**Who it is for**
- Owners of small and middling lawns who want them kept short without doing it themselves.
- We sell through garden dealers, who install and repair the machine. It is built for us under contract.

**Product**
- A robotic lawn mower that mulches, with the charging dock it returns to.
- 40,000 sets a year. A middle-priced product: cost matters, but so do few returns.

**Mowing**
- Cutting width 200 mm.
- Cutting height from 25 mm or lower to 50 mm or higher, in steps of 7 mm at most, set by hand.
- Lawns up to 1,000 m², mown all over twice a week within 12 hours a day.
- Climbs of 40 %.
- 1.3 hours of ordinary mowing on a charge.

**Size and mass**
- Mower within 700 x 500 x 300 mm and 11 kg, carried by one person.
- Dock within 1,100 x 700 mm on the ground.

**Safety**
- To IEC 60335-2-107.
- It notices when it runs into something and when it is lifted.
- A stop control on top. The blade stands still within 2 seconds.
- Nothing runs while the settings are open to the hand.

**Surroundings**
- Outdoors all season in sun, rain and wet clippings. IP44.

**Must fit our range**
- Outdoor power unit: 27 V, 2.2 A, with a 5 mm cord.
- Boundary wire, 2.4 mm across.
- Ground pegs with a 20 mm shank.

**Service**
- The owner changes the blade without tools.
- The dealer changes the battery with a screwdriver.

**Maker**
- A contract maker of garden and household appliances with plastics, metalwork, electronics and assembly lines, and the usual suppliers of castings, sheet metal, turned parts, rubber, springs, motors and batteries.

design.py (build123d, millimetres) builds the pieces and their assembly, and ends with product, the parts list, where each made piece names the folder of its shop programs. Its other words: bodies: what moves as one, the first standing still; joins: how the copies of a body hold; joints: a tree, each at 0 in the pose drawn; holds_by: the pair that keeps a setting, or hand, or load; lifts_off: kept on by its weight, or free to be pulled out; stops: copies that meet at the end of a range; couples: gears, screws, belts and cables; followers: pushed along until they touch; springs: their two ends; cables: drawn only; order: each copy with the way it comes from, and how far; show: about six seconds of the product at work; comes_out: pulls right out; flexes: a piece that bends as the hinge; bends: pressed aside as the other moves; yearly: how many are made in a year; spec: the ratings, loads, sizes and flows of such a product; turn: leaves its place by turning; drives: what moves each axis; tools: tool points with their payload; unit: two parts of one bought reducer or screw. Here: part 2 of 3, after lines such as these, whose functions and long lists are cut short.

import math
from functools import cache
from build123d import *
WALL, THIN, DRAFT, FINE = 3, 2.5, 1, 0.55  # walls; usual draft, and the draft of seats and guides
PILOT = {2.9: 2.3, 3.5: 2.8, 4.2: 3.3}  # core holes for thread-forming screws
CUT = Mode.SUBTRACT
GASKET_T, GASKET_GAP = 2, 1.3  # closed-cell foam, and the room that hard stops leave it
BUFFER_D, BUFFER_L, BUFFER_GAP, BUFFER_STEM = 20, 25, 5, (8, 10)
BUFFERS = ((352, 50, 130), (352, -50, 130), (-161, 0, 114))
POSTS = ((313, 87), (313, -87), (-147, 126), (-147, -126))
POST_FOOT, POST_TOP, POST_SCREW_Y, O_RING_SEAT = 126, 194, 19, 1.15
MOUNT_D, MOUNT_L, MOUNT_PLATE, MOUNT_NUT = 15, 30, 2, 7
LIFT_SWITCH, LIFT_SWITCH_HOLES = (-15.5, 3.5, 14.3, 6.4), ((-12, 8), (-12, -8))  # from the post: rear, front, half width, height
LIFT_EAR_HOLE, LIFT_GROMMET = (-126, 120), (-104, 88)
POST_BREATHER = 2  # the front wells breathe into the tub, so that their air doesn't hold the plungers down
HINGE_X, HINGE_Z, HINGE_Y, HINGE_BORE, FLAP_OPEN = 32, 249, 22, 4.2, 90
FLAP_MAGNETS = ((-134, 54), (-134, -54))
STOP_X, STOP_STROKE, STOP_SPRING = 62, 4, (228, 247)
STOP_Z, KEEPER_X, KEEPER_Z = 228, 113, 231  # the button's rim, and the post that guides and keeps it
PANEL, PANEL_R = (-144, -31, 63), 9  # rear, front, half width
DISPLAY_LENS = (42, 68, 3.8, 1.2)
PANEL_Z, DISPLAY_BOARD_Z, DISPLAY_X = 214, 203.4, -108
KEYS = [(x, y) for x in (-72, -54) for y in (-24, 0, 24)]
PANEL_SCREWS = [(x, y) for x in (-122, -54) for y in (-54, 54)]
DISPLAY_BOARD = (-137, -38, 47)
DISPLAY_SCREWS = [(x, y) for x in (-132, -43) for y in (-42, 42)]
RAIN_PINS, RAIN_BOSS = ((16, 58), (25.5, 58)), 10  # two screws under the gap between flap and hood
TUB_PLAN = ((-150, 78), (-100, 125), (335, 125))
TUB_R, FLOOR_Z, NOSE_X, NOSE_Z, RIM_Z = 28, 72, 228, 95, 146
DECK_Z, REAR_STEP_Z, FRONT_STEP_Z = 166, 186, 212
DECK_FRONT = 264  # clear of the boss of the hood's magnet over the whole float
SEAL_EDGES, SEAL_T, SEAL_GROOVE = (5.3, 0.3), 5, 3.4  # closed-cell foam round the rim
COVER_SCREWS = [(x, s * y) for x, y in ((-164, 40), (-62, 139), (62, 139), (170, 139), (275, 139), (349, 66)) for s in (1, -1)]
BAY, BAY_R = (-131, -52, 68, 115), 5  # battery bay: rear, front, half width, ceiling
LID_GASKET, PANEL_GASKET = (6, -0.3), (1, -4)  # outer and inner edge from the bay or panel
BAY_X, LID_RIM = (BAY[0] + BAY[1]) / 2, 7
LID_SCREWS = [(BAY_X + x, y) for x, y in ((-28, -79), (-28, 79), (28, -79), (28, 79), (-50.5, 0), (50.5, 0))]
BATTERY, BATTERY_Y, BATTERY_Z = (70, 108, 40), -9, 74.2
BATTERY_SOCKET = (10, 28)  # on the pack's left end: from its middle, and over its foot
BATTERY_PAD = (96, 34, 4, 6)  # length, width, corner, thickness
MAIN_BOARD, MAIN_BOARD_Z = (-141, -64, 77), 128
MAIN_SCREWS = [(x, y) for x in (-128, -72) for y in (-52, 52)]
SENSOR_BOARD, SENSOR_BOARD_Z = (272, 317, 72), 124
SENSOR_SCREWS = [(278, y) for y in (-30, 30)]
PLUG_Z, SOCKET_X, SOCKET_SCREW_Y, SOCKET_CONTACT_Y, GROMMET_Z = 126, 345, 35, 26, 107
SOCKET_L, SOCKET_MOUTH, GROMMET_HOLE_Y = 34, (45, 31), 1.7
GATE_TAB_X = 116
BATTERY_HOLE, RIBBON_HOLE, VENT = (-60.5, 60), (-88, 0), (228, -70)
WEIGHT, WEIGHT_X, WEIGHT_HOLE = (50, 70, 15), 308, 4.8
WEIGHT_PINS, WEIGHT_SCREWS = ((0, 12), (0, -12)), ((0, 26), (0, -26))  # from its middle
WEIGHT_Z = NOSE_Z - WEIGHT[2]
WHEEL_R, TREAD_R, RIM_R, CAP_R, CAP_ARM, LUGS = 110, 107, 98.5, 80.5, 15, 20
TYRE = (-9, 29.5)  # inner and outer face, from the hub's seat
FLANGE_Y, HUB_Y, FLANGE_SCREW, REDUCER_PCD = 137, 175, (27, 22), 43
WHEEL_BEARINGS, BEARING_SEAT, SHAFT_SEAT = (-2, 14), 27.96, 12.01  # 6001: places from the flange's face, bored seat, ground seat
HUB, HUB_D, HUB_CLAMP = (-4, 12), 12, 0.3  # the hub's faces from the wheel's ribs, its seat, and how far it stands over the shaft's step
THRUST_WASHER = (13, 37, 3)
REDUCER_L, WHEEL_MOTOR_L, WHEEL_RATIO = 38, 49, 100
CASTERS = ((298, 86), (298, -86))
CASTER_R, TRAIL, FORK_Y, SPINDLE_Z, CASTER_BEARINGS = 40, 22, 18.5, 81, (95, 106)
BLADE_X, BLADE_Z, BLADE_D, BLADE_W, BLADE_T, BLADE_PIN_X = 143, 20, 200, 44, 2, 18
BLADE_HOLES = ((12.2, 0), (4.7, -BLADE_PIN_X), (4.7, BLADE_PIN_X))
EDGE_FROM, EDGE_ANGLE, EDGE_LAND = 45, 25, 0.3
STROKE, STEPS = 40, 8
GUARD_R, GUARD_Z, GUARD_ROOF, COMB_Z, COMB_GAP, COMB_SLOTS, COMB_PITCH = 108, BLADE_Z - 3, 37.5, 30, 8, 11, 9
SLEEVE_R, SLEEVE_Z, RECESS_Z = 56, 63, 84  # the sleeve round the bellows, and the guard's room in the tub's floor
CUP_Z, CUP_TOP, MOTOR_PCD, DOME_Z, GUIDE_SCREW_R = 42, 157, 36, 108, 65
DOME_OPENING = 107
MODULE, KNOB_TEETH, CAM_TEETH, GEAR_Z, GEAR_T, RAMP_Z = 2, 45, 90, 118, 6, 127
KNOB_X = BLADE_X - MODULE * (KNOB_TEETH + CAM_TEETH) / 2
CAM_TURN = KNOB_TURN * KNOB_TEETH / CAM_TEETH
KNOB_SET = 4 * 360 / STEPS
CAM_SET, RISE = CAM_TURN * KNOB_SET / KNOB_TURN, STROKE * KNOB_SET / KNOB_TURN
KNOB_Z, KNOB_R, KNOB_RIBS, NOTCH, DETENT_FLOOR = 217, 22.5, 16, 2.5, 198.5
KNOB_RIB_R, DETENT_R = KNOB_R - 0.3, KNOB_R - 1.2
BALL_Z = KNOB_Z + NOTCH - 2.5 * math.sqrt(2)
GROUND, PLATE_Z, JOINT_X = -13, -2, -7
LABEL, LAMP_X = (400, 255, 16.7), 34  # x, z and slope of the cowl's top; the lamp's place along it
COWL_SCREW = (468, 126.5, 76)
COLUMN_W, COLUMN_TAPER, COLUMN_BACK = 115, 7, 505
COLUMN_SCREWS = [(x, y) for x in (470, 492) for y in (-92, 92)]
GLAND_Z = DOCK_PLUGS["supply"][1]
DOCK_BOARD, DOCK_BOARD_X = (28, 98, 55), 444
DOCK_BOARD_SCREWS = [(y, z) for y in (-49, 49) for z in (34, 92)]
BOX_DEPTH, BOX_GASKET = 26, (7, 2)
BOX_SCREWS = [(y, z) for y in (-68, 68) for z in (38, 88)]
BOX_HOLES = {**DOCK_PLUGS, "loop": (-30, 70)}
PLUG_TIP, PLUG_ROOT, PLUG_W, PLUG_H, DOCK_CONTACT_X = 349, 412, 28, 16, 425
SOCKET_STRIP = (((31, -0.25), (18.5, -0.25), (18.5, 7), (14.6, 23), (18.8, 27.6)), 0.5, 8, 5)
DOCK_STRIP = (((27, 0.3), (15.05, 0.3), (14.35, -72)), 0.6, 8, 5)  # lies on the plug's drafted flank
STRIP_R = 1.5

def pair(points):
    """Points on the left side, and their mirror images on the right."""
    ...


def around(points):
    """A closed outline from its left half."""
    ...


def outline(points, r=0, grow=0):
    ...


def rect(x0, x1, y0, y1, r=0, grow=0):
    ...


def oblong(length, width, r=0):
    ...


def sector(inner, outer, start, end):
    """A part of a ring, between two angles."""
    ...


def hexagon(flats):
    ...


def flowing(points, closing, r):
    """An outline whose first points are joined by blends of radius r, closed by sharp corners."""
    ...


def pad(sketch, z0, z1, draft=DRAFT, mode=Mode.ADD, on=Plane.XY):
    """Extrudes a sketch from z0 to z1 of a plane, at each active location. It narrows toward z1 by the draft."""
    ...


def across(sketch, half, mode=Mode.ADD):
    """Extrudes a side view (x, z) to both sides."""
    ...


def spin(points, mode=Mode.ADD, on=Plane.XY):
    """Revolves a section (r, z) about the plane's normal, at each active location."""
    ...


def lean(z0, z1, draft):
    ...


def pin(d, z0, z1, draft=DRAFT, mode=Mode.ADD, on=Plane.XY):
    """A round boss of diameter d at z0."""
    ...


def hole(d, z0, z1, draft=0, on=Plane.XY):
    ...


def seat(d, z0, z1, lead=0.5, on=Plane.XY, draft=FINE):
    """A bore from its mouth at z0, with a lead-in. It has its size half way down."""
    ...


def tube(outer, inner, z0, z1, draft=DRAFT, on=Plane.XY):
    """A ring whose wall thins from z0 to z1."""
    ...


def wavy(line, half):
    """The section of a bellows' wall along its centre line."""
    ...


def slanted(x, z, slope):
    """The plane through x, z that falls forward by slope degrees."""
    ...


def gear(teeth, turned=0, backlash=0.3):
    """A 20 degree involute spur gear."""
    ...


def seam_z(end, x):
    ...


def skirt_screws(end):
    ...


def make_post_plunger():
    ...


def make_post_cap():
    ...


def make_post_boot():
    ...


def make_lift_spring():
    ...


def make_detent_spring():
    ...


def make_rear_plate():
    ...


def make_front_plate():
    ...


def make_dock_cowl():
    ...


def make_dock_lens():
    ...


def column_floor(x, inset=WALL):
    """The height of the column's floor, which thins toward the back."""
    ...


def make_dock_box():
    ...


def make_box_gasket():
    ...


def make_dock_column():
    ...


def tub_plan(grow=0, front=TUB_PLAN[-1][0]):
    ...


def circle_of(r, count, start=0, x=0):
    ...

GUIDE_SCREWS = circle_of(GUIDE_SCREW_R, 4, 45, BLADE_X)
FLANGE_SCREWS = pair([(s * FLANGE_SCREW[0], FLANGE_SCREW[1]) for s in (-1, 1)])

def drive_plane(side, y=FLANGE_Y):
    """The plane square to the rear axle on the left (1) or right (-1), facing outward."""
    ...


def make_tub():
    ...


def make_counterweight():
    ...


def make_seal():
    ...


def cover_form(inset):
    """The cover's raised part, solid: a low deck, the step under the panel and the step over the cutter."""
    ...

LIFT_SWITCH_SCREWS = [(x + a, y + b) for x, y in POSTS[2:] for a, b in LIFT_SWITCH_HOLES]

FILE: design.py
def make_cover():
    top, step = RIM_Z + WALL, FRONT_STEP_Z
    with BuildSketch() as flange:
        add(tub_plan(9))
        with Locations(*COVER_SCREWS):
            Circle(8)
        add(rect(GATE_TAB_X - 10, GATE_TAB_X + 10, TUB_PLAN[-1][1], POSTS[2][1] + 27, 4))
        for side in (1, -1):
            x, y = POSTS[2]
            add(outline([(a, side * b) for a, b in ((x - 16, 70), (x - 16, y + 27), (x + 14, y + 27), (x + 62, y - 5))], 8))
    with BuildPart() as rib:  # stiffens the flat nose over the seal
        pad(tub_plan(3.9), top - 1, top + 8)
        pad(tub_plan(1.7), top + 8, top - 1, DRAFT, CUT)
        pad(rect(DECK_FRONT + 5, 400, -160, 160), top - 1, top + 8, DRAFT, Mode.INTERSECT)
    with BuildPart() as cover:
        pad(flange.sketch, RIM_Z, top, 0)
        add(cover_form(0))
        for side in (1, -1):  # ribs to the rear ears
            with Locations(Location((-112, side * 124), side * 125)):
                pad(rect(-13, 14, -1.1, 1.1), top - 1, top + 9)
        add(rib.part)
        add(cover_form(WALL), mode=CUT)
        # Wells for the hood posts, each with the seat of an O-ring 21 x 1.5, and bosses for the rear lift switches
        with Locations(*POSTS):
            pin(26.4, RIM_Z + 1, POST_FOOT - WALL)
        with Locations(*LIFT_SWITCH_SCREWS):
            pin(7, RIM_Z + 1, POST_FOOT - WALL, FINE)
            seat(PILOT[2.9] - 0.1, POST_FOOT - WALL, RIM_Z - 1, 0.3)
        with Locations(*POSTS):
            spin([(0, top), (12.5, top), (12.5, top - O_RING_SEAT), (10.5, top - O_RING_SEAT), (10.5, top - 2), (10.1, POST_FOOT), (0, POST_FOOT)], CUT)
        with Locations(*POSTS[:2]):
            hole(POST_BREATHER, POST_FOOT, POST_FOOT - WALL)
        with Locations(*[(x, y + s * POST_SCREW_Y) for x, y in POSTS for s in (1, -1)]):
            pin(7.4, RIM_Z + 1, RIM_Z - 11)
            seat(PILOT[3.5], top, top - 11.5)
        # Posts that keep the cam ring down
        with Locations(*pair([(BLADE_X, 84)])):
            pin(12, DECK_Z - 1, GEAR_Z + GEAR_T + 0.5)
            hole(7.4, DECK_Z, GEAR_Z + GEAR_T + 3, DRAFT)
        # Ribs that stop the motor cup by its lugs when the mower lies on its back
        with Locations(*[(BLADE_X + s * 39, 0) for s in (1, -1)]):
            pad(oblong(12, 2.4), step - 1, CUP_TOP + STROKE + 1)
        # Ribs that take the blow on the stop button, and the post of its keeper
        for x, width in ((STOP_X - 15, 26), (STOP_X + 16, 44)):
            with Locations((x, 0)):
                pad(oblong(2.6, width), step - 1, STOP_Z - STOP_STROKE)
        with Locations((KEEPER_X, 0)):
            pin(8.7, step - 1, KEEPER_Z, FINE)
            seat(PILOT[4.2], KEEPER_Z, step + 2)
        # Knob bearing with the O-ring's seat, and the detent's pocket
        with Locations((KNOB_X, 0)):
            pin(21.6, step - 1, KNOB_Z - 1)
            pin(20, step - 1, 203.3)
            spin([(0, 200), (7.7, 203.3), (7.25, 203.8), (7.15, KNOB_Z - 3.6), (8.65, KNOB_Z - 3.6), (8.65, KNOB_Z), (0, KNOB_Z)], CUT)
        with Locations((KNOB_X - DETENT_R, 0)):
            pin(9.4, step - 1, KNOB_Z - 0.4)
            pin(9.4, step - 1, DETENT_FLOOR - 2)
            pad(outline([(-4, 0), (-11, 2), (-11, -2)]), step - 1, step + 2, 0)  # index for the knob's ticks
            hole(5.45, KNOB_Z, DETENT_FLOOR, FINE)
        # Hinge ears, each with the stop for the open flap
        with BuildSketch() as ear:
            Polygon((HINGE_X - 7, step - 1), (HINGE_X + 7, step - 1), (HINGE_X + 5.5, HINGE_Z), (HINGE_X - 5.5, HINGE_Z), align=None)
            with Locations((HINGE_X, HINGE_Z)):
                Circle(5.5)
        for side in (1, -1):
            pad(ear.sketch, side * (HINGE_Y - 3.5), side * HINGE_Y, 0, on=Plane.XZ)
            with Locations((HINGE_X, side * HINGE_Y)):
                pad(rect(-4, 0, *sorted((-side, side * 4))), step - 1, HINGE_Z - 10, 0)
        with Locations((HINGE_X, 0, HINGE_Z)):
            hole(HINGE_BORE, -30, 30, on=Plane.XZ)
        with Locations(*RAIN_PINS):
            pin(6.6, step - 1, step - RAIN_BOSS)
            hole(3.2, step, step - RAIN_BOSS)
        for places, d, z in ((COVER_SCREWS, 4.6, top), (PANEL_SCREWS, 3.9, REAR_STEP_Z), ([RIBBON_HOLE], 30, REAR_STEP_Z), ([(STOP_X, 0)], 12.3, step), ([VENT], 12, DECK_Z),
                             (pair([LIFT_EAR_HOLE]), 10, top), (pair([LIFT_GROMMET]), 10, DECK_Z)):
            with Locations(*places):
                hole(d, z, z - WALL)
    return cover.part


def panel_plan(grow=0):
    return rect(*PANEL[:2], -PANEL[2], PANEL[2], PANEL_R, grow)


def make_panel():
    foot, under = REAR_STEP_Z + GASKET_GAP, PANEL_Z - THIN
    with BuildPart() as panel:
        pad(panel_plan(), foot, PANEL_Z, 2)
        fillet(panel.faces().sort_by(Axis.Z)[-1].edges(), 3.5)
        pad(panel_plan(-THIN), foot, under, 2, CUT)
        with Locations(*PANEL_SCREWS):
            pin(7.8, under + 1, REAR_STEP_Z, 0.6)
            spin([(0, REAR_STEP_Z), (1.8, REAR_STEP_Z), (1.46, REAR_STEP_Z + 0.5), (1.2, under), (0, under)], CUT)
        with Locations(*DISPLAY_SCREWS):
            pin(6.2, under + 1, DISPLAY_BOARD_Z + 1.6)
            seat(PILOT[2.9], DISPLAY_BOARD_Z + 1.6, under + 1, 0.3)
        with Locations((DISPLAY_X, 0)):
            pad(oblong(34, 60, 2), PANEL_Z, under, 0, CUT)
            pad(oblong(42.4, 68.4, 4), PANEL_Z, PANEL_Z - 1.2, 0, CUT)
        with Locations(*FLAP_MAGNETS):
            pin(13, under + 1, under - 1.2)
            hole(6.08, PANEL_Z, PANEL_Z - 2.2)
        with Locations(*KEYS):
            hole(11.6, PANEL_Z, under)
    return panel.part


def flat_ring(plan, outer, inner, thickness):
    with BuildPart() as ring:
        pad(plan(outer), 0, thickness, 0)
        pad(plan(inner), 0, thickness, 0, CUT)
    return ring.part


def make_panel_gasket():
    return flat_ring(panel_plan, *PANEL_GASKET, GASKET_T)


def make_display_lens():
    with BuildPart() as lens:
        pad(oblong(*DISPLAY_LENS[:3]), 0, DISPLAY_LENS[3], 0)
    return lens.part


def make_keypad():
    under, bead = 4.7, PANEL_Z - THIN - DISPLAY_BOARD_Z - 1.6 + 0.3  # clear of the switches; the bead seals on the panel
    x0, x1 = KEYS[0][0] - 8, KEYS[-1][0] + 8
    with BuildPart() as keypad:
        pad(rect(x0, x1, -33, 33, 4), 0, bead)
        pad(rect(x0, x1, -33, 33, 4, -2), 0, under, DRAFT, CUT)
        pad(rect(x0, x1, -33, 33, 4, -1.2), bead, under + 1, DRAFT, CUT)
        with Locations(*KEYS):
            spin([(0, under), (5.5, under), (5.4, bead + 3.3), (4.6, bead + 4.1), (0, bead + 4.3)])
    return keypad.part


def lid_plan(grow=0):
    return rect(*BAY[:2], -BAY[2], BAY[2], BAY_R, grow)


def lid_edge(grow=0):
    return rect(BAY[0] - 18, BAY[1] + 18, -BAY[2] - 19, BAY[2] + 19, 24, grow)


def make_battery_lid():
    top = FLOOR_Z - GASKET_GAP
    with BuildPart() as lid:
        pad(lid_edge(), top, top - WALL - LID_RIM)
        pad(lid_edge(-2), top - WALL - LID_RIM, top - WALL, DRAFT, CUT)
        pad(lid_plan(-0.4), top, FLOOR_Z + 2.5, 2)
        pad(lid_plan(-2.4), FLOOR_Z + 2.5, top, 2, CUT)
        with Locations(*[(BAY_X + x, 0) for x in (-22, 0, 22)]):
            pad(oblong(2, 2 * BAY[2] - 2.4), top, BATTERY_Z, 2)
        with Locations(*[(BAY_X + x, BATTERY_Y + s * (BATTERY[1] / 2 + 1.3)) for x in (-22, 22) for s in (1, -1)]):
            pad(oblong(10, 2.2), top, BATTERY_Z + 8)
        with Locations(*LID_SCREWS):
            pin(8, top, FLOOR_Z, 0)
            hole(4.6, FLOOR_Z, top - WALL)
    return lid.part


def make_lid_gasket():
    return flat_ring(lid_plan, *LID_GASKET, GASKET_T)


def make_battery_pad():
    with BuildPart() as foam:
        pad(oblong(*BATTERY_PAD[:3]), 0, BATTERY_PAD[3], 0)
    return foam.part


def strip(line, thickness, width, hole_at):
    """A contact bent along its centre line, with a screw hole in the first leg."""
    with BuildPart() as contact:
        with BuildSketch() as edge:
            with BuildLine():
                FilletPolyline(*line, radius=STRIP_R)
            trace(line_width=thickness)
        pad(edge.sketch, -width / 2, width / 2, 0)
        with Locations((line[0][0] - hole_at, line[0][1])):
            hole(3.2, -1, 1, on=Plane.XZ)
    return contact.part


def make_socket_contact():
    return strip(*SOCKET_STRIP)


def make_dock_contact():
    return strip(*DOCK_STRIP)


def funnel(grow):
    """The socket's mouth, which leads the plug in from 8 to either side."""
    with BuildPart() as mouth:
        for z, w, h, r in ((25 - grow / 3, PLUG_W + 0.6, PLUG_H + 0.6, 1.2), (SOCKET_L, *SOCKET_MOUTH, 4)):
            with BuildSketch(Plane.XY.offset(z)):
                add(oblong(w + 2 * grow, h + 2 * grow, r + grow))
        loft(ruled=True)
    return mouth.part


def make_charging_socket():
    with BuildPart() as socket:
        pad(oblong(2 * SOCKET_SCREW_Y + 12, 25, 5), 0, WALL, 2)
        for w, h, r, top in ((PLUG_W + 7.4, PLUG_H + 7.4, 4, 26), (46.4, 15.6, 3, SOCKET_L - 1)):
            pad(oblong(w, h, r), WALL, top, 0.6)
        add(funnel(WALL))
        with Locations(*[(s * SOCKET_CONTACT_Y, 0) for s in (1, -1)]):
            pin(7, WALL, 12)
            seat(PILOT[2.9], 0, 12, 0.3)
        pad(oblong(PLUG_W + 1.5, PLUG_H + 1.5, 1.5), SOCKET_L, PLUG_TIP - SOCKET_X, FINE, CUT)  # its floor stops the plug
        pad(oblong(40.7, 9.9, 0.8), SOCKET_L, 0, FINE, CUT)
        add(funnel(0), mode=CUT)
        with Locations(*[(s * SOCKET_SCREW_Y, 0) for s in (1, -1)]):
            hole(3.9, 0, WALL)
    return socket.part


def board(x0, x1, y0, y1, holes):
    with BuildPart() as laminate:
        pad(rect(x0, x1, y0, y1, 2), 0, 1.6, 0)
        with Locations(*holes):
            hole(3.2, 0, 1.6)
    return laminate.part


def make_main_board():
    return board(*MAIN_BOARD[:2], -MAIN_BOARD[2], MAIN_BOARD[2], MAIN_SCREWS)


def make_sensor_board():
    return board(*SENSOR_BOARD[:2], -SENSOR_BOARD[2], SENSOR_BOARD[2], SENSOR_SCREWS)


def make_display_board():
    return board(*DISPLAY_BOARD[:2], -DISPLAY_BOARD[2], DISPLAY_BOARD[2], DISPLAY_SCREWS)


def make_dock_board():
    return board(-DOCK_BOARD[2], DOCK_BOARD[2], *DOCK_BOARD[:2], DOCK_BOARD_SCREWS)


HUB_PIN_Z, CARRIER_PIN_Z = HUB_Y - FLANGE_Y + 3, -9
REDUCER_SCREWS = circle_of(REDUCER_PCD / 2, 4)
SEAL_Z, SHAFT_COLLAR = WHEEL_BEARINGS[1] + 8.8, WHEEL_BEARINGS[1] + 8


def make_drive_flange():
    inner, outer = WHEEL_BEARINGS
    end, r = SEAL_Z + 7, BEARING_SEAT / 2
    with BuildPart() as flange:
        pad(oblong(2 * FLANGE_SCREW[0] + 14, 2 * FLANGE_SCREW[1] + 16, 8), 0, 4, 2)
        pin(35.6, 4, end, 0.6)
        pin(33, 0, inner, 0)
        with PolarLocations(0, 4, 45):
            pad(rect(16, 27, -1.2, 1.2), 4, 24, 0.6)
        spin([(0, inner), (14.5, inner), (r, inner + 0.5), (r, inner + 8), (12.5, inner + 8), (12.7, outer), (r, outer), (r, SHAFT_COLLAR),
              (14.91, SEAL_Z), (14.98, end - 0.5), (15.5, end), (0, end)], CUT)
        spin([(25.3, 0), (27.3, 0), (27.3, 1.15), (25.3, 1.15)], CUT)  # groove for O-ring 51 x 1.5
        with Locations(*FLANGE_SCREWS):
            hole(4.6, 0, 4)
        with Locations(*REDUCER_SCREWS):
            hole(3.3, 0, 4)
    return flange.part


# Wheel shaft (r, z) from the flange's face: carrier end, which the bearings slip over, clip groove, bearing seat, seal collar, hub seat, M8
HUB_SEAT, CARRIER_END = HUB_Y - FLANGE_Y, 11.95
SHOULDER_Z = HUB_SEAT + HUB[0] - THRUST_WASHER[2]
CLIP_Z, THREAD_Z, SHAFT_END = WHEEL_BEARINGS[0] - 1.25, HUB_SEAT + HUB[1] - HUB_CLAMP, HUB_SEAT + 24
WHEEL_SHAFT = ((5.5, -14), (CARRIER_END / 2, -13.5), (CARRIER_END / 2, CLIP_Z), (5, CLIP_Z), (5, CLIP_Z + 1.25), (SHAFT_SEAT / 2, CLIP_Z + 1.25),
               (SHAFT_SEAT / 2, SHAFT_COLLAR), (8.5, SHAFT_COLLAR), (8.5, SHOULDER_Z - 0.5), (8, SHOULDER_Z), (HUB_D / 2, SHOULDER_Z), (HUB_D / 2, THREAD_Z - 0.5),
               (HUB_D / 2 - 0.5, THREAD_Z), (3.1, THREAD_Z), (3.1, THREAD_Z + 2), (4, THREAD_Z + 2), (4, SHAFT_END - 1), (3, SHAFT_END))
SHAFT_PINS = ((4, HUB_PIN_Z), (3, CARRIER_PIN_Z))


def make_wheel_shaft():
    with BuildPart() as shaft:
        spin([(0, WHEEL_SHAFT[0][1]), *WHEEL_SHAFT, (0, SHAFT_END)])
        for d, z in SHAFT_PINS:
            with Locations((0, 0, z)):
                hole(d - 0.02, -10, 10, on=Plane.YZ)
    return shaft.part


def rim_radius(z):
    return RIM_R - lean(z, TYRE[1], DRAFT)


def make_wheel():
    inner, face = TYRE
    with BuildPart() as wheel:
        spin([(HUB_D / 2, HUB[0]), (9.6, HUB[0]), (9.8, 9), (78.4, 9), (78.7, face - WALL), (RIM_R - 3.4, face - WALL), (rim_radius(inner) - 2, inner), (rim_radius(inner), inner),
              (RIM_R, face), (78.5, face), (75.1, 27), (75, 21), (75.75, 20.8), (75.65, HUB[1]), (HUB_D / 2, HUB[1])])
        pad(oblong(36, 10, 4), 10, HUB[0])
        tube(38, 32.6, 10, HUB[0])  # bears on the thrust washer
        with PolarLocations(0, 10, 18):
            pad(rect(9, 78, -1.1, 1.1), 10, 0)
            pad(rect(77, RIM_R - 2, -1.3, 1.3), face - 1, 0, 0.6)
        seat(HUB_D + 0.25, *HUB)
        pad(oblong(31, 4.25), HUB[0], 7.5, FINE, CUT)  # slot for the drive pin
    return wheel.part


def make_tyre():
    inner, face = TYRE
    middle = (inner + face) / 2
    with BuildPart() as tyre:
        spin([(rim_radius(inner), inner), (TREAD_R - 1.8, inner), (TREAD_R - 0.4, inner + 1.5), (TREAD_R, middle), (TREAD_R - 0.4, face - 1.5), (TREAD_R - 1.8, face), (RIM_R, face)])
        for edge, start in ((face - 0.5, 0), (inner + 0.5, 180 / LUGS)):
            with PolarLocations(0, LUGS, start):
                pad(outline([(TREAD_R - 4, -4.5), (WHEEL_R + 1, -2.2), (WHEEL_R + 1, 2.2), (TREAD_R - 4, 4.5)]), middle, edge, 2)
        spin([(0, inner), (WHEEL_R - 1.5, inner), (WHEEL_R - 0.3, inner + 2.5), (WHEEL_R, middle), (WHEEL_R - 0.3, face - 2.5), (WHEEL_R - 1.5, face), (0, face)], Mode.INTERSECT)
    return tyre.part


def chevron(grow=0):
    with BuildSketch() as shape:
        add(flowing([(-30, -58), (4, -36), (25, 0), (4, 36), (-30, 58)], [(-45, 45), (-27, 18), (-24, 0), (-27, -18), (-45, -45)], 32))
        if grow:
            offset(amount=grow, kind=Kind.INTERSECTION)
    return shape.sketch


def make_wheel_cap():
    face = TYRE[1]
    with BuildPart() as cap:
        spin([(0, 27), (66, 27), (77.5, face + 2.2), (79.5, face + 2.2), (CAP_R, face + 1.2), (CAP_R, face), (78, face), (74.85, 27.6),
              (74.85, 20.8), (75.6, 20.6), (75.6, 19.6), (74.6, 17), (73.2, 17), (73, 26.4), (72.4, 27.2), (66.5, 24.8), (0, 24.8)])
        with BuildSketch() as gaps:  # they leave four snap arms of the skirt
            add(rect(-80, 80, -80, 80))
            Circle(72.8, mode=CUT)
            with PolarLocations(0, 2, 0, 180):
                Rectangle(160, CAP_ARM, mode=CUT)
        pad(gaps.sketch, 16, 26.4, 0, CUT)
        pad(chevron(), 27, 29.8, 0)
        pad(chevron(-2.2), 24.8, 27.6, 0, CUT)
    return cap.part


def make_caster_fork():
    top, gap = 87.5, FORK_Y - 3.3
    with BuildPart() as fork:
        with BuildSketch() as side:
            Polygon((13, top), (-TRAIL - 10.5, top), (-TRAIL - 9, CASTER_R), (-TRAIL + 8.2, CASTER_R - 3.6), (12.9, top - 6), align=None)
            with Locations((-TRAIL, CASTER_R)):
                Circle(9)
        across(side.sketch, FORK_Y)
        pad(outline(around([(25, gap + 0.6), (-50, gap + 0.6)])), 20, top - 3.5, 1.7 - DRAFT, CUT)
        pin(15, top - 1, SPINDLE_Z)
        spin([(0, top), (7.5, top), (7.3, 92), (6, 93), (5.9, CASTER_BEARINGS[0]), (0, CASTER_BEARINGS[0])])
        seat(SPINDLE[0] - 0.08, SPINDLE_Z, CASTER_BEARINGS[0], draft=0)
        with Locations((-TRAIL, 0, CASTER_R)):
            hole(6.1, -FORK_Y, FORK_Y, on=Plane.XZ)
    return fork.part


def clevis(d, head, high, grip, groove, clip, tail):
    """A headed pin with a groove for an E-clip, as (r, z) from under its head."""
    return [(0, -high), (head / 2 - 0.4, -high), (head / 2, 0.4 - high), (head / 2, 0), (d / 2, 0), (d / 2, grip), (groove / 2, grip),
            (groove / 2, grip + clip + 0.05), (d / 2, grip + clip + 0.05), (d / 2, grip + tail - 0.5), (d / 2 - 0.5, grip + tail), (0, grip + tail)]


SPINDLE = (7.94, 13.5, 2.5, CASTER_BEARINGS[1] + 7.1 - SPINDLE_Z, 7, 0.9, 2.8)
CASTER_AXLE = (5.98, 10, 2, 2 * FORK_Y + 0.2, 5, 0.7, 2.6)
HINGE_PIN = (4, 7, 1.5, 7.8, 3.2, 0.6, 2.2)


def make_caster_spindle():
    with BuildPart() as spindle:
        spin(clevis(*SPINDLE))
    return spindle.part


def make_caster_axle():
    with BuildPart() as axle:
        spin(clevis(*CASTER_AXLE))
    return axle.part


def make_hinge_pin():
    with BuildPart() as hinge:
        spin(clevis(*HINGE_PIN))
    return hinge.part


def make_caster_wheel():
    half = [(8, 0), (8.1, 6), (9.46, 6), (9.46, 11.5), (10, 12), (12.3, 12), (12.5, 1.5), (32.3, 1.5), (32.6, 12), (34.6, 12), (35, 0)]
    with BuildPart() as wheel:
        spin([*half, *[(r, -z) for r, z in half[-2:0:-1]]])
        for side in (1, -1):
            with PolarLocations(0, 6):
                pad(rect(11.5, 33.5, -1, 1), 0, side * 9)
    return wheel.part


def make_caster_tyre():
    with BuildPart() as tyre:
        with BuildSketch(Plane.XZ):
            with BuildLine():
                Polyline((36.5, 12), (34.6, 12), (35, 0), (34.6, -12), (36.5, -12))
                ThreePointArc((36.5, -12), (CASTER_R, 0), (36.5, 12))
            make_face()
        revolve(axis=Axis.Z)
    return tyre.part


def make_caster_cap():
    with BuildPart() as cap:
        spin([(0, 4), (12, 4), (12.1, 0), (13.3, 0), (13.3, -5), (14.3, -6), (15.8, -6), (15.6, 1.5), (13.8, 5.8), (0, 5.8)])
    return cap.part


# The cutting unit's pieces are drawn about the blade's axis, at their height over the ground.
MOTOR_SCREWS = circle_of(MOTOR_PCD / 2, 3, 90)
CUP_RIB_R, LUG_R, LUG_T = 35, 44.5, 4
RAMP_R = (39.6, 42.8)
LUG_Z = RAMP_Z + LUG_T / 2 * math.hypot(1, STROKE / math.radians(CAM_TURN) / RAMP_R[0])


def make_motor_cup():
    floor = CUP_Z + WALL
    with BuildPart() as cup:
        pin(66, CUP_TOP, CUP_Z, FINE)
        with PolarLocations(0, 4, 45):
            pad(rect(30, CUP_RIB_R, -2, 2), CUP_TOP, 64, FINE)
        with BuildSketch() as lug:
            with Locations((0, LUG_Z)):
                Circle(LUG_T / 2)
            half = LUG_T / 2 + lean(LUG_Z, CUP_TOP, FINE)
            Polygon((LUG_T / 2, LUG_Z), (half, CUP_TOP), (-half, CUP_TOP), (-LUG_T / 2, LUG_Z), align=None)
        pad(lug.sketch, -LUG_R - 1, LUG_R + 1, 0, on=Plane.YZ)
        pin(2 * LUG_R, CUP_TOP, CUP_Z, FINE, Mode.INTERSECT)
        hole(60.6, CUP_TOP, floor, FINE)
        seat(22.15, floor, CUP_Z)
        spin([(21.8, floor), (23.8, floor), (23.8, floor - 1.15), (21.8, floor - 1.15)], CUT)  # groove for O-ring 44 x 1.5
        with Locations(*MOTOR_SCREWS):
            hole(4.4, floor, CUP_Z)
    return cup.part


def make_cup_guide():
    foot, top, journal = DOME_Z + 1.6, 178, GEAR_Z + GEAR_T
    with BuildPart() as guide:
        spin([(35.7, foot), (70.2, foot), (70.1, foot + WALL), (43.6, foot + WALL), (43.4, GEAR_Z), (41.2, GEAR_Z), (41, foot + WALL), (39.32, foot + WALL),
              (39.2, journal), (38.6, top), (36.4, top)])
        with PolarLocations(0, 4, 45):  # lands for the cup's ribs
            pad(rect(CUP_RIB_R + 0.12 - lean(foot, CUP_TOP, FINE), 38, -3.2, 3.2), foot, top, FINE)
        with Locations(*circle_of(GUIDE_SCREW_R, 4, 45)):
            pin(9, foot, DOME_Z, 0)
            hole(4.6, DOME_Z, foot + WALL)
        pad(oblong(82, LUG_T + 1.2), top, journal, FINE, CUT)  # slots that key the lugs
    return guide.part


def make_cam_ring():
    inner, outer = RAMP_R
    lug = math.degrees(math.asin((LUG_T / 2 + 0.1) / inner))
    rise = lambda angle: RAMP_Z + STROKE * angle / CAM_TURN

    def wall(angle, z):
        k = lean(GEAR_Z + 4, z, FINE)
        return Rot(0, 0, angle) * Plane.XZ.location * outline([(inner, GEAR_Z + 4), (outer, GEAR_Z + 4), (outer - k, z), (inner + k, z)])

    with BuildPart() as ramp:
        angles = [-lug - 3 + (CAM_TURN + 2 * lug + 6) * k / 24 for k in range(25)]
        loft([wall(a, rise(a)) for a in angles])
    with BuildPart() as horn:
        revolve(Rot(0, 0, CAM_TURN + lug) * Plane.XZ.location * outline([(inner - 0.1, GEAR_Z + 4), (outer + 0.2, GEAR_Z + 4), (outer - 0.3, rise(CAM_TURN) + 8), (inner + 0.4, rise(CAM_TURN) + 8)]),
                Axis.Z, 180 - CAM_TURN - 2 * lug)
    with BuildPart() as cam:
        pad(gear(CAM_TEETH, 180 / CAM_TEETH), GEAR_Z, GEAR_Z + GEAR_T, 0)
        spin([(43.3, GEAR_Z + 3), (MODULE * CAM_TEETH / 2 - 5.7, GEAR_Z + 3), (MODULE * CAM_TEETH / 2 - 5.5, GEAR_Z + 7), (43.1, GEAR_Z + 7)], CUT)
        seat(78.95, GEAR_Z, GEAR_Z + GEAR_T)
        with PolarLocations(0, 2):
            add(ramp.part)
            add(horn.part)
    return cam.part


def make_knob_gear():
    rim = MODULE * KNOB_TEETH / 2 - 5.5
    with BuildPart() as pinion:
        pad(gear(KNOB_TEETH), GEAR_Z, GEAR_Z + GEAR_T, 0)
        hole(2 * rim, GEAR_Z + GEAR_T, GEAR_Z + 3, 3)
        spin([(0, GEAR_Z + 3), (10, GEAR_Z + 3), (9.1, 203), (7.1, 203), (6.92, KNOB_Z + 3.5), (6.5, KNOB_Z + 4), (0, KNOB_Z + 4)])
        pad(oblong(9, 9, 1), KNOB_Z + 4, KNOB_Z + 13.8, FINE)
        spin([(0, GEAR_Z), (7.5, GEAR_Z), (7.04, GEAR_Z + 0.5), (6.1, 200), (4.2, 201), (4, KNOB_Z), (0, KNOB_Z)], CUT)
        seat(PILOT[4.2], KNOB_Z + 13.8, KNOB_Z + 2)
    return pinion.part


def detent_notches():
    """One V notch for each step of the height, under the knob's rim."""
    with BuildPart() as notches:
        with PolarLocations(0, STEPS):
            pad(outline([(-NOTCH - 1, KNOB_Z - 1), (NOTCH + 1, KNOB_Z - 1), (0, KNOB_Z + NOTCH)]), KNOB_R - 5, KNOB_R + 3, 0, on=Plane.YZ)
    return notches.part


def make_knob():
    top = KNOB_Z + 20
    with BuildPart() as knob:
        spin([(0, KNOB_Z - 0.7), (9, KNOB_Z - 0.7), (9.2, top - THIN), (KNOB_R - 3, top - THIN), (KNOB_R - 2.6, KNOB_Z), (KNOB_R, KNOB_Z), (KNOB_R - 0.4, top - 1.5),
              (KNOB_R - 2, top), (0, top)])
        with PolarLocations(KNOB_RIB_R, KNOB_RIBS, 180 / KNOB_RIBS):
            pin(3, KNOB_Z, top - 3)
        hole(14.3, KNOB_Z - 1, KNOB_Z + 4.2, DRAFT)
        pad(oblong(9.1, 9.1, 1), KNOB_Z + 4, KNOB_Z + 13.8, FINE, CUT)
        spin([(0, KNOB_Z), (2.3, KNOB_Z), (2.3, top - 3.6), (4.6, top - 3.6), (4.8, top), (0, top)], CUT)
        add(detent_notches(), mode=CUT)
        for k in range(STEPS):  # ticks, longer for a higher cut
            with Locations(Rot(0, 0, 180 - k * 360 / STEPS)):
                pad(rect(17 - 1.3 * k, 20, -0.5, 0.5), top, top - 0.4, 0, CUT)
    return knob.part


BELLOWS_Z = (CUP_Z + RISE - 1.8, DOME_Z + 1.8)
BELLOWS_L = BELLOWS_Z[1] - BELLOWS_Z[0]
# Deep, thin folds: at the lowest cut they pull with a quarter of the cutting unit's weight.
BELLOWS_FOLDS = [(36.3, 2), *[(51.2 if k % 2 else 38.2, 4.5 + k * (BELLOWS_L - 13) / 9) for k in range(10)], (51.2, BELLOWS_L - 2)]


def make_bellows():
    with BuildPart() as bellows:
        spin(wavy(BELLOWS_FOLDS, 1.85))
        tube(76.3, 58, 0, 2, 0)
        tube(DOME_OPENING + 6, 98.7, BELLOWS_L - 2, BELLOWS_L, 0)
    return bellows.part

def make_blade_shield():
    r, clamp = GUARD_R, CUP_Z - 1.6
    with BuildPart() as shield:
        spin([(6, CUP_Z), (26, CUP_Z), (26, clamp), (37, clamp), (r - 4, GUARD_ROOF), (r - 0.1, GUARD_ROOF - 3.5), (r, COMB_Z), (r - 0.2, GUARD_Z), (r - 2.5, GUARD_Z),
              (r - 2.8, GUARD_ROOF - 4.5), (r - 5, GUARD_ROOF - THIN), (37, clamp - THIN), (30.6, clamp - THIN), (30.3, 27.5), (28.3, 27.5), (28, clamp - THIN),
              (23.6, clamp - THIN), (23.5, CUP_Z - WALL), (6, CUP_Z - WALL)])
        with PolarLocations(0, 4):  # the sleeve, with four gaps that drain it
            pad(sector(SLEEVE_R, SLEEVE_R + 2.3, 2, 88), GUARD_ROOF + 0.5, SLEEVE_Z, FINE)
        with PolarLocations(0, 8, 22.5):
            pad(rect(SLEEVE_R + 1, r - 8, -1, 1), GUARD_ROOF - 0.2, RECESS_Z - STROKE - 1)
        with PolarLocations(r, COMB_SLOTS, -COMB_PITCH * (COMB_SLOTS - 1) / 2, COMB_PITCH * COMB_SLOTS):
            pad(oblong(12, COMB_GAP), GUARD_Z, COMB_Z, 2, CUT)
        with Locations(*MOTOR_SCREWS):
            hole(4.4, CUP_Z, CUP_Z - WALL)
    return shield.part


# Carrier hub (r, z): M8 stub, relief, the blade's pilot, body, knurled under the carrier; reamed, and pressed onto the motor's shaft up to its shoulder
CARRIER_Z = BLADE_Z + BLADE_T
CARRIER_HUB = ((3, 8), (4, 9), (4, 18), (3.1, 18), (3.1, BLADE_Z), (6, BLADE_Z), (6, CARRIER_Z), (9, CARRIER_Z), (9, 36.5), (8.5, 37))
HUB_BORE, MOTOR_SHAFT, CARRIER_TOP = (8, 23), 8.02, 28.5  # 8 H7/r6
NUT_INSERT = (8, 12, 8, 18)  # thread, knurl, foot, top
NUT_RECESS = (13, 0.6)  # clears the hub's pilot, so that the nut bears on the blade alone
NUT_NOTCHES = 12
NUT_SET = 180 / NUT_NOTCHES  # from a tooth to the notch in which a pawl lies


def make_carrier_hub():
    with BuildPart() as hub:
        spin([(0, CARRIER_HUB[0][1]), *CARRIER_HUB, (0, CARRIER_HUB[-1][1])])
        seat(HUB_BORE[0], CARRIER_HUB[-1][1], HUB_BORE[1], draft=0)
    return hub.part


def make_blade_carrier():
    top = CARRIER_Z + WALL
    with BuildPart() as carrier:
        spin([(9, CARRIER_Z), (33, CARRIER_Z), (32.9, top), (26.2, top), (26, 34), (24.2, 34), (24, top), (12.1, top), (12, CARRIER_TOP), (9, CARRIER_TOP)])
        with Locations(*[(s * BLADE_PIN_X, 0) for s in (1, -1)]):
            pin(4.4, CARRIER_Z, BLADE_Z + 0.1, 2)
        with PolarLocations(0, 2):  # two spring arms lock the nut; a finger on each tab lifts its pawl out
            pad(sector(26.8, 28.4, 30, 101), CARRIER_Z, top, 0, CUT)
            pad(sector(27, 34, 98, 101), CARRIER_Z, top, 0, CUT)
            pad(rect(-3, 3, 29.5, 32.5), CARRIER_Z, BLADE_Z - 1.5)
            pad(outline([(-1.5, BLADE_Z - 1.5), (3.5, BLADE_Z - 1.5), (3.5, BLADE_Z + 0.5)]), -29, -33, 0, CUT, Plane.XZ)  # the nut rides over this ramp as it is tightened
            pad(rect(-4, 4, 30, 38, 1.5), CARRIER_Z, top, 0)
    return carrier.part


def make_blade():
    r, half = BLADE_D / 2, BLADE_W / 2
    run = (BLADE_T - EDGE_LAND) / math.tan(math.radians(EDGE_ANGLE))
    with BuildPart() as blade:
        with BuildSketch():
            Circle(r)
            Rectangle(BLADE_D, BLADE_W, mode=Mode.INTERSECT)
            for d, x in BLADE_HOLES:
                with Locations((x, 0)):
                    Circle(d / 2, mode=CUT)
        extrude(amount=BLADE_T)
        for end in (1, -1):
            for side in (1, -1):
                bevel = outline([(side * half, EDGE_LAND), (side * (half - run), BLADE_T), (side * half, BLADE_T)])
                pad(bevel, end * EDGE_FROM, end * r, 0, CUT, Plane.YZ)
    return blade.part


def make_blade_nut():
    under = BLADE_Z - THIN
    with BuildPart() as nut:
        pin(65, BLADE_Z, under, 2)
        pin(19, under, NUT_INSERT[2])
        with PolarLocations(0, 4, 45 - NUT_SET):
            pad(rect(7, 27, -1.5, 1.5, 1), under, 9)
        hole(8.5, NUT_INSERT[3], BLADE_Z)
        hole(NUT_RECESS[0], BLADE_Z, BLADE_Z - NUT_RECESS[1], 2)
        hole(*NUT_INSERT[1:])
        with PolarLocations(0, NUT_NOTCHES, NUT_SET):
            pad(rect(29.2, 35, -3.3, 3.3), under, BLADE_Z, 0, CUT)
    return nut.part


def revolved(points):
    with BuildPart() as part:
        spin(points)
    return part.part


def ring(inner, outer, z0, z1):
    return revolved([(inner / 2, z0), (outer / 2, z0), (outer / 2, z1), (inner / 2, z1)])


def rod(d, z0, z1, edge=0.3):
    return revolved([(0, z0), (d / 2 - edge, z0), (d / 2, z0 + edge), (d / 2, z1 - edge), (d / 2 - edge, z1), (0, z1)])


@cache
def screw(d, length, pointed=True):
    """A pan head screw with a cross recess: thread-forming, or ISO 7045."""
    head, high = {2.9: (5.5, 2.4), 3.5: (6.6, 2.9), 4.2: (8, 3.5), 3: (5.6, 2.4), 4: (8, 3.1)}[d]
    tip = (0.1 * d, 0.8 * d) if pointed else (0.39 * d, 0.12 * d)
    with BuildPart() as part:
        spin([(0, -length), (tip[0], -length), (d / 2, tip[1] - length), (d / 2, 0), (head / 2, 0), (head / 2, 0.55 * high), (0.32 * head, high), (0, high)])
        with PolarLocations(0, 2, 0, 180):
            pad(oblong(0.52 * head, 0.12 * head), high, 0.4 * high, 0, CUT)
    return part.part


def nut(d, flats, high, collar=0):
    with BuildPart() as part:
        pad(hexagon(flats), 0, high, 0)
        if collar:
            pin(flats - 0.8, high, high + collar, 20)
        hole(d, 0, high + collar)
    return part.part


def make_wheel_nut():
    with BuildPart() as part:
        add(nut(8, 13, 7, 2.4))
        spin([(4, 0), (8.95, 0), (8.95, 1.2), (6, 2.3), (4, 2.3)])
    return part.part


def e_clip(groove, outside, thickness):
    with BuildPart() as clip:
        tube(outside, groove, 0, thickness, 0)
        pad(outline([(0, 0.41 * groove), (0, -0.41 * groove), (0.3 * groove, -0.41 * groove), (outside, -0.8 * groove), (outside, 0.8 * groove), (0.3 * groove, 0.41 * groove)]), 0, thickness, 0, CUT)
    return clip.part


def bearing(bore, between, outside, width):
    """Inner and outer ring."""
    return ring(bore, between, 0, width), ring(between + 0.6, outside, 0, width)


def o_ring(bore, cord):
    with BuildPart() as part:
        Torus((bore + cord) / 2, cord / 2)
    return part.part


def make_ball():
    with BuildPart() as ball:
        Sphere(2.5)
    return ball.part


MOTOR_END = -REDUCER_L - WHEEL_MOTOR_L


def make_wheel_stator():
    with BuildPart() as stator:
        pin(42, -REDUCER_L, MOTOR_END, 0)
        hole(22, -REDUCER_L - 5, MOTOR_END + 8)
        hole(5.1, -REDUCER_L, MOTOR_END + 3)
    return stator.part


def make_wheel_rotor():
    with BuildPart() as rotor:
        pin(5, MOTOR_END + 3.2, -REDUCER_L + 4, 0)
        pin(21, MOTOR_END + 8.2, -REDUCER_L - 5.2, 0)
        pin(9, -REDUCER_L + 4, -26, 0)
    return rotor.part


def make_reducer_case():
    with BuildPart() as case:
        spin([(3, -REDUCER_L), (24, -REDUCER_L), (24, 0), (16.55, 0), (16.55, -2), (11.1, -2), (11.1, -16), (21, -16), (21, 3 - REDUCER_L), (3, 3 - REDUCER_L)])
        with Locations(*REDUCER_SCREWS):
            hole(3, 0, -9)
    return case.part


def make_reducer_carrier():
    with BuildPart() as carrier:
        pin(40, -16.3, -25.5, 0)
        pin(22, -16.3, -4.5, 0)
        with PolarLocations(12.7, 3):
            pin(15.5, -25.5, -34, 0)
        seat(12.05, -4.5, -14.5, draft=0)
        pad(oblong(24, 3.05), -4.5, CARRIER_PIN_Z - 2.5, 0, CUT)
    return carrier.part


BLADE_MOTOR_Z, BLADE_MOTOR_L = CUP_Z + WALL, 76


def make_blade_stator():
    with BuildPart() as stator:
        pin(57, 0, BLADE_MOTOR_L, 0)
        pin(22, 0, -2, 0)
        hole(29, 10, BLADE_MOTOR_L - 12)
        hole(10.1, -2, BLADE_MOTOR_L)
        with Locations(*MOTOR_SCREWS):
            hole(4, 0, 9)
    return stator.part


def make_blade_rotor():
    with BuildPart() as rotor:
        shoulder = CARRIER_HUB[-1][1] - BLADE_MOTOR_Z
        pin(MOTOR_SHAFT, HUB_BORE[1] + 0.5 - BLADE_MOTOR_Z, shoulder, 0)
        pin(10, shoulder, BLADE_MOTOR_L, 0)  # its upper end takes the press's anvil
        pin(28, 10.2, BLADE_MOTOR_L - 12.2, 0)
    return rotor.part


def make_switch_body():
    top = STOP_SPRING[0] - FRONT_STEP_Z
    with BuildPart() as body:
        pin(19, -WALL - 0.8, -26, 0)
        pin(12, -WALL - 0.8, top, 0)
        pad(oblong(6.2, 6.2), top, -15, 0, CUT)
        pad(oblong(10, 10), -8, -11.5 - STOP_STROKE, 0, CUT)
    return body.part


def make_switch_plunger():
    with BuildPart() as plunger:
        pad(oblong(6, 6), -11, 262 - FRONT_STEP_Z, 0)
        pad(oblong(9, 9), -11, -8, 0)
        pad(oblong(6.25, 6.25), 256 - FRONT_STEP_Z, 258 - FRONT_STEP_Z, 4)  # barb that bites into the button
    return plunger.part


def make_battery():
    length, width, high = BATTERY
    with BuildPart() as pack:
        pad(oblong(length, width), 0, high, 0)
        fillet(pack.edges(), 2.5)
        with Locations((BATTERY_SOCKET[0], width / 2, BATTERY_SOCKET[1])):
            pad(oblong(21, 9, 1), 0, 10, 0, CUT, Plane.XZ)
    return pack.part


def block(length, width, high):
    with BuildPart() as part:
        pad(oblong(length, width, 1), 0, high, 0)
    return part.part


def make_lamp():
    with BuildPart() as lamp:
        spin([(0, 0), (2.9, 0), (2.9, 1), (2.5, 1), (2.5, 6.1), (2.2, 7.3), (1.3, 8.2), (0, 8.6)])
        pad(rect(-1.5, 1.5, -0.25, 0.25), 0, -4, 0)
    return lamp.part


def make_vent():
    return revolved([(0, -7), (5.4, -7), (6.5, -WALL), (5.95, -WALL), (5.95, 0.8), (9.5, 0.8), (9.5, 4), (8, 5), (0, 5)])


def grommet(d, *places):
    with BuildPart() as part:
        spin([(0, -5), (5.4, -5), (6, -3.2), (5, -3.2), (5, 0.1), (7, 0.1), (7, 2), (0, 2)])
        with Locations(*[(x, 0) for x in places]):
            hole(d, -5, 2)
    return part.part


def make_gland():
    with BuildPart() as gland:
        spin([(3.3, -8), (6, -8), (6, 5.5), (8.35, 5.5), (8.35, 16), (7.9, 17.1), (6, 22), (3.3, 22)])
        pad(hexagon(15), 0, 3.5, 0)
        hole(6.6, 0, 3.5)
    return gland.part


def make_post_mount():
    r, low, high = MOUNT_D / 2, MOUNT_PLATE, MOUNT_L - MOUNT_PLATE
    return revolved([(0, MOUNT_NUT), (3.5, MOUNT_NUT), (3.5, low), (r, low), (r, high), (3.5, high), (3.5, MOUNT_L - MOUNT_NUT), (0, MOUNT_L - MOUNT_NUT)])


def make_mount_plate():
    return revolved([(2, 0), (MOUNT_D / 2, 0), (MOUNT_D / 2, MOUNT_PLATE), (3.5, MOUNT_PLATE), (3.5, MOUNT_NUT), (2, MOUNT_NUT)])


def make_buffer():
    r = BUFFER_D / 2
    stem, length = BUFFER_STEM[0] / 2 + 0.3, BUFFER_STEM[1]
    return revolved([(0, -length), (stem - 1, -length), (stem, 2 - length), (stem, 0), (r, 0), (r, BUFFER_L - 1), (r - 1, BUFFER_L), (0, BUFFER_L)])


def make_lift_switch():
    rear, front, half, high = LIFT_SWITCH
    with BuildPart() as switch:
        pad(rect(rear, front, -half, half, 1.5), 0, -high, 0)
        with Locations(*LIFT_SWITCH_HOLES):
            hole(3.2, 0, -high)
    return switch.part


def socket_screw(d, length, head, key):
    with BuildPart() as part:
        spin([(0, -length), (0.39 * d, -length), (d / 2, 0.12 * d - length), (d / 2, 0), (head / 2, 0), (head / 2, 0.9 * d), (0.45 * head, d), (0, d)])
        pad(hexagon(key), d, 0.45 * d, 0, CUT)
    return part.part


def at(x, y, z, turn=0):
    """A place in the mower's frame, lifted onto the dock plate."""
    return Location((x, y, z - GROUND), (0, 0, turn))


def facing(origin, z_dir, x_dir=None):
    return at(0, 0, 0) * Plane(origin, x_dir=x_dir, z_dir=z_dir).location


def drive(side, z=0, x=0, y=0):
    """A place on the left (1) or right (-1) wheel drive, so far outward from its flange's face."""
    return at(0, 0, 0) * drive_plane(side).location * Pos(x, y, z)


def on_box(x=0, y=0, z=0):
    """A place on the dock's board or its box, so far behind the board's underside."""
    return facing((DOCK_BOARD_X + z, x, y), FORE, LEFT)


def caster_axle(place, z=0):
    return facing((place[0] - TRAIL, place[1] + z, CASTER_R), (0, 1, 0), (1, 0, 0))


UP, DOWN, FORE, AFT, LEFT, RIGHT = (0, 0, 1), (0, 0, -1), (1, 0, 0), (-1, 0, 0), (0, 1, 0), (0, -1, 0)
SIDES = (-1, 1)
HOME, CUTTER, KNOB = at(0, 0, 0), at(BLADE_X, 0, RISE), at(KNOB_X, 0, 0, KNOB_SET)
LAMP = slanted(*LABEL).location * Pos(LAMP_X, 0, -10.9)
SKIRT_SEATS = [(x, y, seam_z(end, x) - 3.5) for end in (1, -1) for x, y in skirt_screws(end)]
PACK = (BAY_X, BATTERY_Y, BATTERY_Z)

if __name__ == "__main__":
    wheel, tyre, cap, flange, shaft = make_wheel(), make_tyre(), make_wheel_cap(), make_drive_flange(), make_wheel_shaft()
    stator, rotor, reducer, carrier = make_wheel_stator(), make_wheel_rotor(), make_reducer_case(), make_reducer_carrier()
    fork, spindle, axle, caster, caster_tyre, caster_cap = make_caster_fork(), make_caster_spindle(), make_caster_axle(), make_caster_wheel(), make_caster_tyre(), make_caster_cap()
    plunger, post_cap, boot, lift_spring, mount, mount_plate = make_post_plunger(), make_post_cap(), make_post_boot(), make_lift_spring(), make_post_mount(), make_mount_plate()
    foam, buffer, lift_switch, twin_grommet, lead_grommet = make_battery_pad(), make_buffer(), make_lift_switch(), grommet(2.4, -GROMMET_HOLE_Y, GROMMET_HOLE_Y), grommet(3, 0)
    socket_contact, dock_contact, hinge_pin = make_socket_contact(), make_dock_contact(), make_hinge_pin()
    b6001, b608, b626 = bearing(12, 17.1, 28, 8), bearing(8, 12.5, 22, 7), bearing(6, 10.2, 19, 6)
    assembly = Compound(children=[
        HOME * make_rear_plate(),  # Rear plate-1
        HOME * make_front_plate(),  # Front plate-1
        HOME * make_dock_column(),  # Dock column-1
        HOME * make_dock_cowl(),  # Dock cowl-1
        HOME * slanted(*LABEL).offset(-0.9).location * make_dock_lens(),  # Dock lens-1
        HOME * LAMP * make_lamp(),  # Dock lamp-1
        on_box() * make_dock_board(),  # Dock board-1
        *[facing((DOCK_BOARD_X + 1.6, y, z), FORE) * screw(2.9, 9.5) for y, z in DOCK_BOARD_SCREWS],  # Dock board screw
        on_box(z=-(GASKET_GAP + GASKET_T) / 2) * make_box_gasket(),  # Box gasket-1
        on_box() * make_dock_box(),  # Dock box-1
        *[on_box(*place, WALL) * screw(3.5, 13) for place in BOX_SCREWS],  # Box screw
        on_box(*BOX_HOLES["supply"], BOX_DEPTH - 0.1) * grommet(5, 0),  # Supply grommet-1
        *[on_box(*BOX_HOLES[name], BOX_DEPTH - 0.1) * twin_grommet for name in ("contacts", "loop")],  # Box grommet
        on_box(*BOX_HOLES["lamp"], BOX_DEPTH - 0.1) * lead_grommet,  # Lamp grommet-1
        *[facing((DOCK_CONTACT_X, 0, PLUG_Z), (0, 0, -s), (0, s, 0)) * dock_contact for s in SIDES],  # Dock contact
        *[facing((DOCK_CONTACT_X + DOCK_STRIP[1], s * 22, PLUG_Z), FORE) * screw(2.9, 9.5) for s in SIDES],  # Dock contact screw
        *[at(x, y, column_floor(x - 4)) * screw(4.2, 13) for x, y in COLUMN_SCREWS],  # Column screw
        facing((COLUMN_BACK + 0.6, 0, GLAND_Z), AFT, UP) * make_gland(),  # Cord gland-1
        facing((COLUMN_BACK + 3.32, 0, GLAND_Z), FORE, UP) * nut(12, 18, 6),  # Gland nut-1
        *[facing((COWL_SCREW[0], s * (COWL_SCREW[1] + 2), COWL_SCREW[2]), (0, s, 0)) * ring(4.3, 15, 0, 1) for s in SIDES],  # Cowl washer
        *[facing((COWL_SCREW[0], s * (COWL_SCREW[1] + 3), COWL_SCREW[2]), (0, s, 0)) * screw(4.2, 13) for s in SIDES],  # Cowl screw

        HOME * make_tub(),  # Tub-1
        at(WEIGHT_X, 0, WEIGHT_Z) * make_counterweight(),  # Counterweight-1
        *[facing((WEIGHT_X + x, y, WEIGHT_Z), DOWN) * screw(4.2, 25) for x, y in WEIGHT_SCREWS],  # Weight screw
        at(0, 0, RIM_Z - (SEAL_GROOVE + SEAL_T) / 2) * make_seal(),  # Seal-1
        HOME * make_cover(),  # Cover-1
        *[at(x, y, RIM_Z + WALL) * screw(4.2, 16) for x, y in COVER_SCREWS],  # Cover screw
        at(*VENT, DECK_Z - 0.1) * ring(12, 19, 0, 1),  # Vent seal-1
        at(*VENT, DECK_Z) * make_vent(),  # Vent-1
        *[at(x, y, FRONT_STEP_Z) * ring(3.2, 7, 0, 0.5) for x, y in RAIN_PINS],  # Electrode washer
        *[at(x, y, FRONT_STEP_Z + 0.5) * screw(3, 16, False) for x, y in RAIN_PINS],  # Rain electrode
        *[facing((x, y, FRONT_STEP_Z - RAIN_BOSS), DOWN, FORE) * nut(3, 5.5, 2.4, 1.6) for x, y in RAIN_PINS],  # Electrode nut
        *[at(x, y, POST_FOOT - WALL) * lift_switch for x, y in POSTS[2:]],  # Lift switch
        *[facing((x, y, POST_FOOT - WALL - LIFT_SWITCH[3]), DOWN) * screw(2.9, 16) for x, y in LIFT_SWITCH_SCREWS],  # Lift switch screw
        *[at(x, y, DECK_Z - 0.1) * lead_grommet for x, y in pair([LIFT_GROMMET])],  # Lift grommet
        *[facing(place, (place[0], 0, 0)) * buffer for place in BUFFERS],  # Buffer

        *[drive(s) * flange for s in SIDES],  # Drive flange
        *[drive(s, 0.58) * o_ring(51, 1.5) for s in SIDES],  # Flange O-ring
        *[drive(s, 4, x, y) * screw(4.2, 16) for s in SIDES for x, y in FLANGE_SCREWS],  # Flange screw
        *[drive(s) * stator for s in SIDES],  # Wheel stator
        *[drive(s) * rotor for s in SIDES],  # Wheel rotor
        *[drive(s) * reducer for s in SIDES],  # Reducer case
        *[drive(s) * carrier for s in SIDES],  # Planet carrier
        *[drive(s, 4, x, y) * ring(3.2, 7, 0, 0.5) for s in SIDES for x, y in REDUCER_SCREWS],  # Reducer washer
        *[drive(s, 4.5, x, y) * screw(3, 10, False) for s in SIDES for x, y in REDUCER_SCREWS],  # Reducer screw
        *[drive(s, z) * b6001[0] for s in SIDES for z in WHEEL_BEARINGS],  # Wheel bearing inner
        *[drive(s, z) * b6001[1] for s in SIDES for z in WHEEL_BEARINGS],  # Wheel bearing outer
        *[drive(s, WHEEL_BEARINGS[0] + 8) * ring(12.2, 16, 0, WHEEL_BEARINGS[1] - WHEEL_BEARINGS[0] - 8) for s in SIDES],  # Bearing spacer
        *[drive(s, SEAL_Z) * ring(17, 30, 0, 7) for s in SIDES],  # Lip seal
        *[drive(s) * shaft for s in SIDES],  # Wheel shaft
        *[drive(s, CLIP_Z + 0.03) * e_clip(10, 20, 1.2) for s in SIDES],  # Shaft clip
        *[drive(s, CARRIER_PIN_Z, -9) * Rot(0, 90, 0) * rod(3, 0, 18) for s in SIDES],  # Carrier pin
        *[drive(s, SHOULDER_Z) * ring(*THRUST_WASHER[:2], 0, THRUST_WASHER[2]) for s in SIDES],  # Thrust washer
        *[drive(s, HUB_PIN_Z, -15) * Rot(0, 90, 0) * rod(4, 0, 30) for s in SIDES],  # Drive pin
        *[drive(s, HUB_SEAT) * wheel for s in SIDES],  # Wheel
        *[drive(s, HUB_SEAT) * tyre for s in SIDES],  # Tyre
        *[drive(s, HUB_SEAT + HUB[1]) * ring(8.4, 24, 0, 2) for s in SIDES],  # Wheel washer
        *[drive(s, HUB_SEAT + HUB[1] + 2) * make_wheel_nut() for s in SIDES],  # Wheel nut
        *[drive(s, HUB_SEAT) * cap for s in SIDES],  # Wheel cap

        *[at(x, y, z) * b608[0] for x, y in CASTERS for z in CASTER_BEARINGS],  # Swivel bearing inner
        *[at(x, y, z) * b608[1] for x, y in CASTERS for z in CASTER_BEARINGS],  # Swivel bearing outer
        *[at(x, y, CASTER_BEARINGS[0] + 7) * ring(8.2, 12, 0, 4) for x, y in CASTERS],  # Swivel spacer
        *[at(x, y, 0) * fork for x, y in CASTERS],  # Caster fork
        *[at(x, y, SPINDLE_Z) * spindle for x, y in CASTERS],  # Caster spindle
        *[at(x, y, SPINDLE_Z + SPINDLE[3] + 0.02) * e_clip(7, 14, 0.9) for x, y in CASTERS],  # Spindle clip
        *[at(x, y, CASTER_BEARINGS[1] + 7) * caster_cap for x, y in CASTERS],  # Caster cap
        *[caster_axle(p) * caster for p in CASTERS],  # Caster wheel
        *[caster_axle(p) * caster_tyre for p in CASTERS],  # Caster tyre
        *[caster_axle(p, z) * b626[0] for p in CASTERS for z in (-12, 6)],  # Caster bearing inner
        *[caster_axle(p, z) * b626[1] for p in CASTERS for z in (-12, 6)],  # Caster bearing outer
        *[caster_axle(p, z) * ring(6.2, 9, 0, 3) for p in CASTERS for z in (-15, 12)],  # Caster spacer
        *[caster_axle(p, -FORK_Y) * axle for p in CASTERS],  # Caster axle
        *[caster_axle(p, CASTER_AXLE[3] - FORK_Y + 0.02) * e_clip(5, 11, 0.7) for p in CASTERS],  # Axle clip

        at(BLADE_X, 0, BELLOWS_Z[0]) * make_bellows(),  # Bellows-1
        at(BLADE_X, 0, 0) * make_cup_guide(),  # Cup guide-1
        *[at(x, y, DOME_Z + 1.6 + WALL) * screw(4.2, 16) for x, y in GUIDE_SCREWS],  # Guide screw
        at(BLADE_X, 0, 0, -CAM_SET) * make_cam_ring(),  # Cam ring-1
        CUTTER * make_motor_cup(),  # Motor cup-1
        at(BLADE_X, 0, BLADE_MOTOR_Z + RISE - 0.58) * o_ring(44, 1.5),  # Motor O-ring-1
        at(BLADE_X, 0, BLADE_MOTOR_Z + RISE) * make_blade_stator(),  # Blade stator-1
        at(BLADE_X, 0, BLADE_MOTOR_Z + RISE) * make_blade_rotor(),  # Blade rotor-1
        CUTTER * make_blade_shield(),  # Blade shield-1
        *[facing((BLADE_X + x, y, CUP_Z + RISE - WALL), DOWN) * screw(4, 12, False) for x, y in MOTOR_SCREWS],  # Motor screw
        CUTTER * make_carrier_hub(),  # Carrier hub-1
        CUTTER * make_blade_carrier(),  # Blade carrier-1
        at(BLADE_X, 0, BLADE_Z + RISE) * make_blade(),  # Blade-1
        CUTTER * Rot(0, 0, NUT_SET) * make_blade_nut(),  # Blade nut-1
        CUTTER * ring(*NUT_INSERT),  # Nut insert-1
        KNOB * make_knob_gear(),  # Knob gear-1
        at(KNOB_X, 0, KNOB_Z - 2.5) * o_ring(14, 2),  # Knob O-ring-1
        KNOB * make_knob(),  # Knob-1
        at(KNOB_X, 0, KNOB_Z + 16.4) * screw(4.2, 13),  # Knob screw-1
        at(KNOB_X - DETENT_R, 0, DETENT_FLOOR) * make_detent_spring(),  # Detent spring-1
        at(KNOB_X - DETENT_R, 0, BALL_Z) * make_ball(),  # Detent ball-1

        at(*PACK) * make_battery(),  # Battery-1
        *[facing((BAY_X + s * BATTERY[0] / 2, BATTERY_Y, BATTERY_Z + BATTERY[2] / 2), (s, 0, 0), LEFT) * foam for s in SIDES],  # Battery pad
        at(*BATTERY_HOLE, BAY[3] + WALL - 0.1) * grommet(5, 0),  # Battery grommet-1
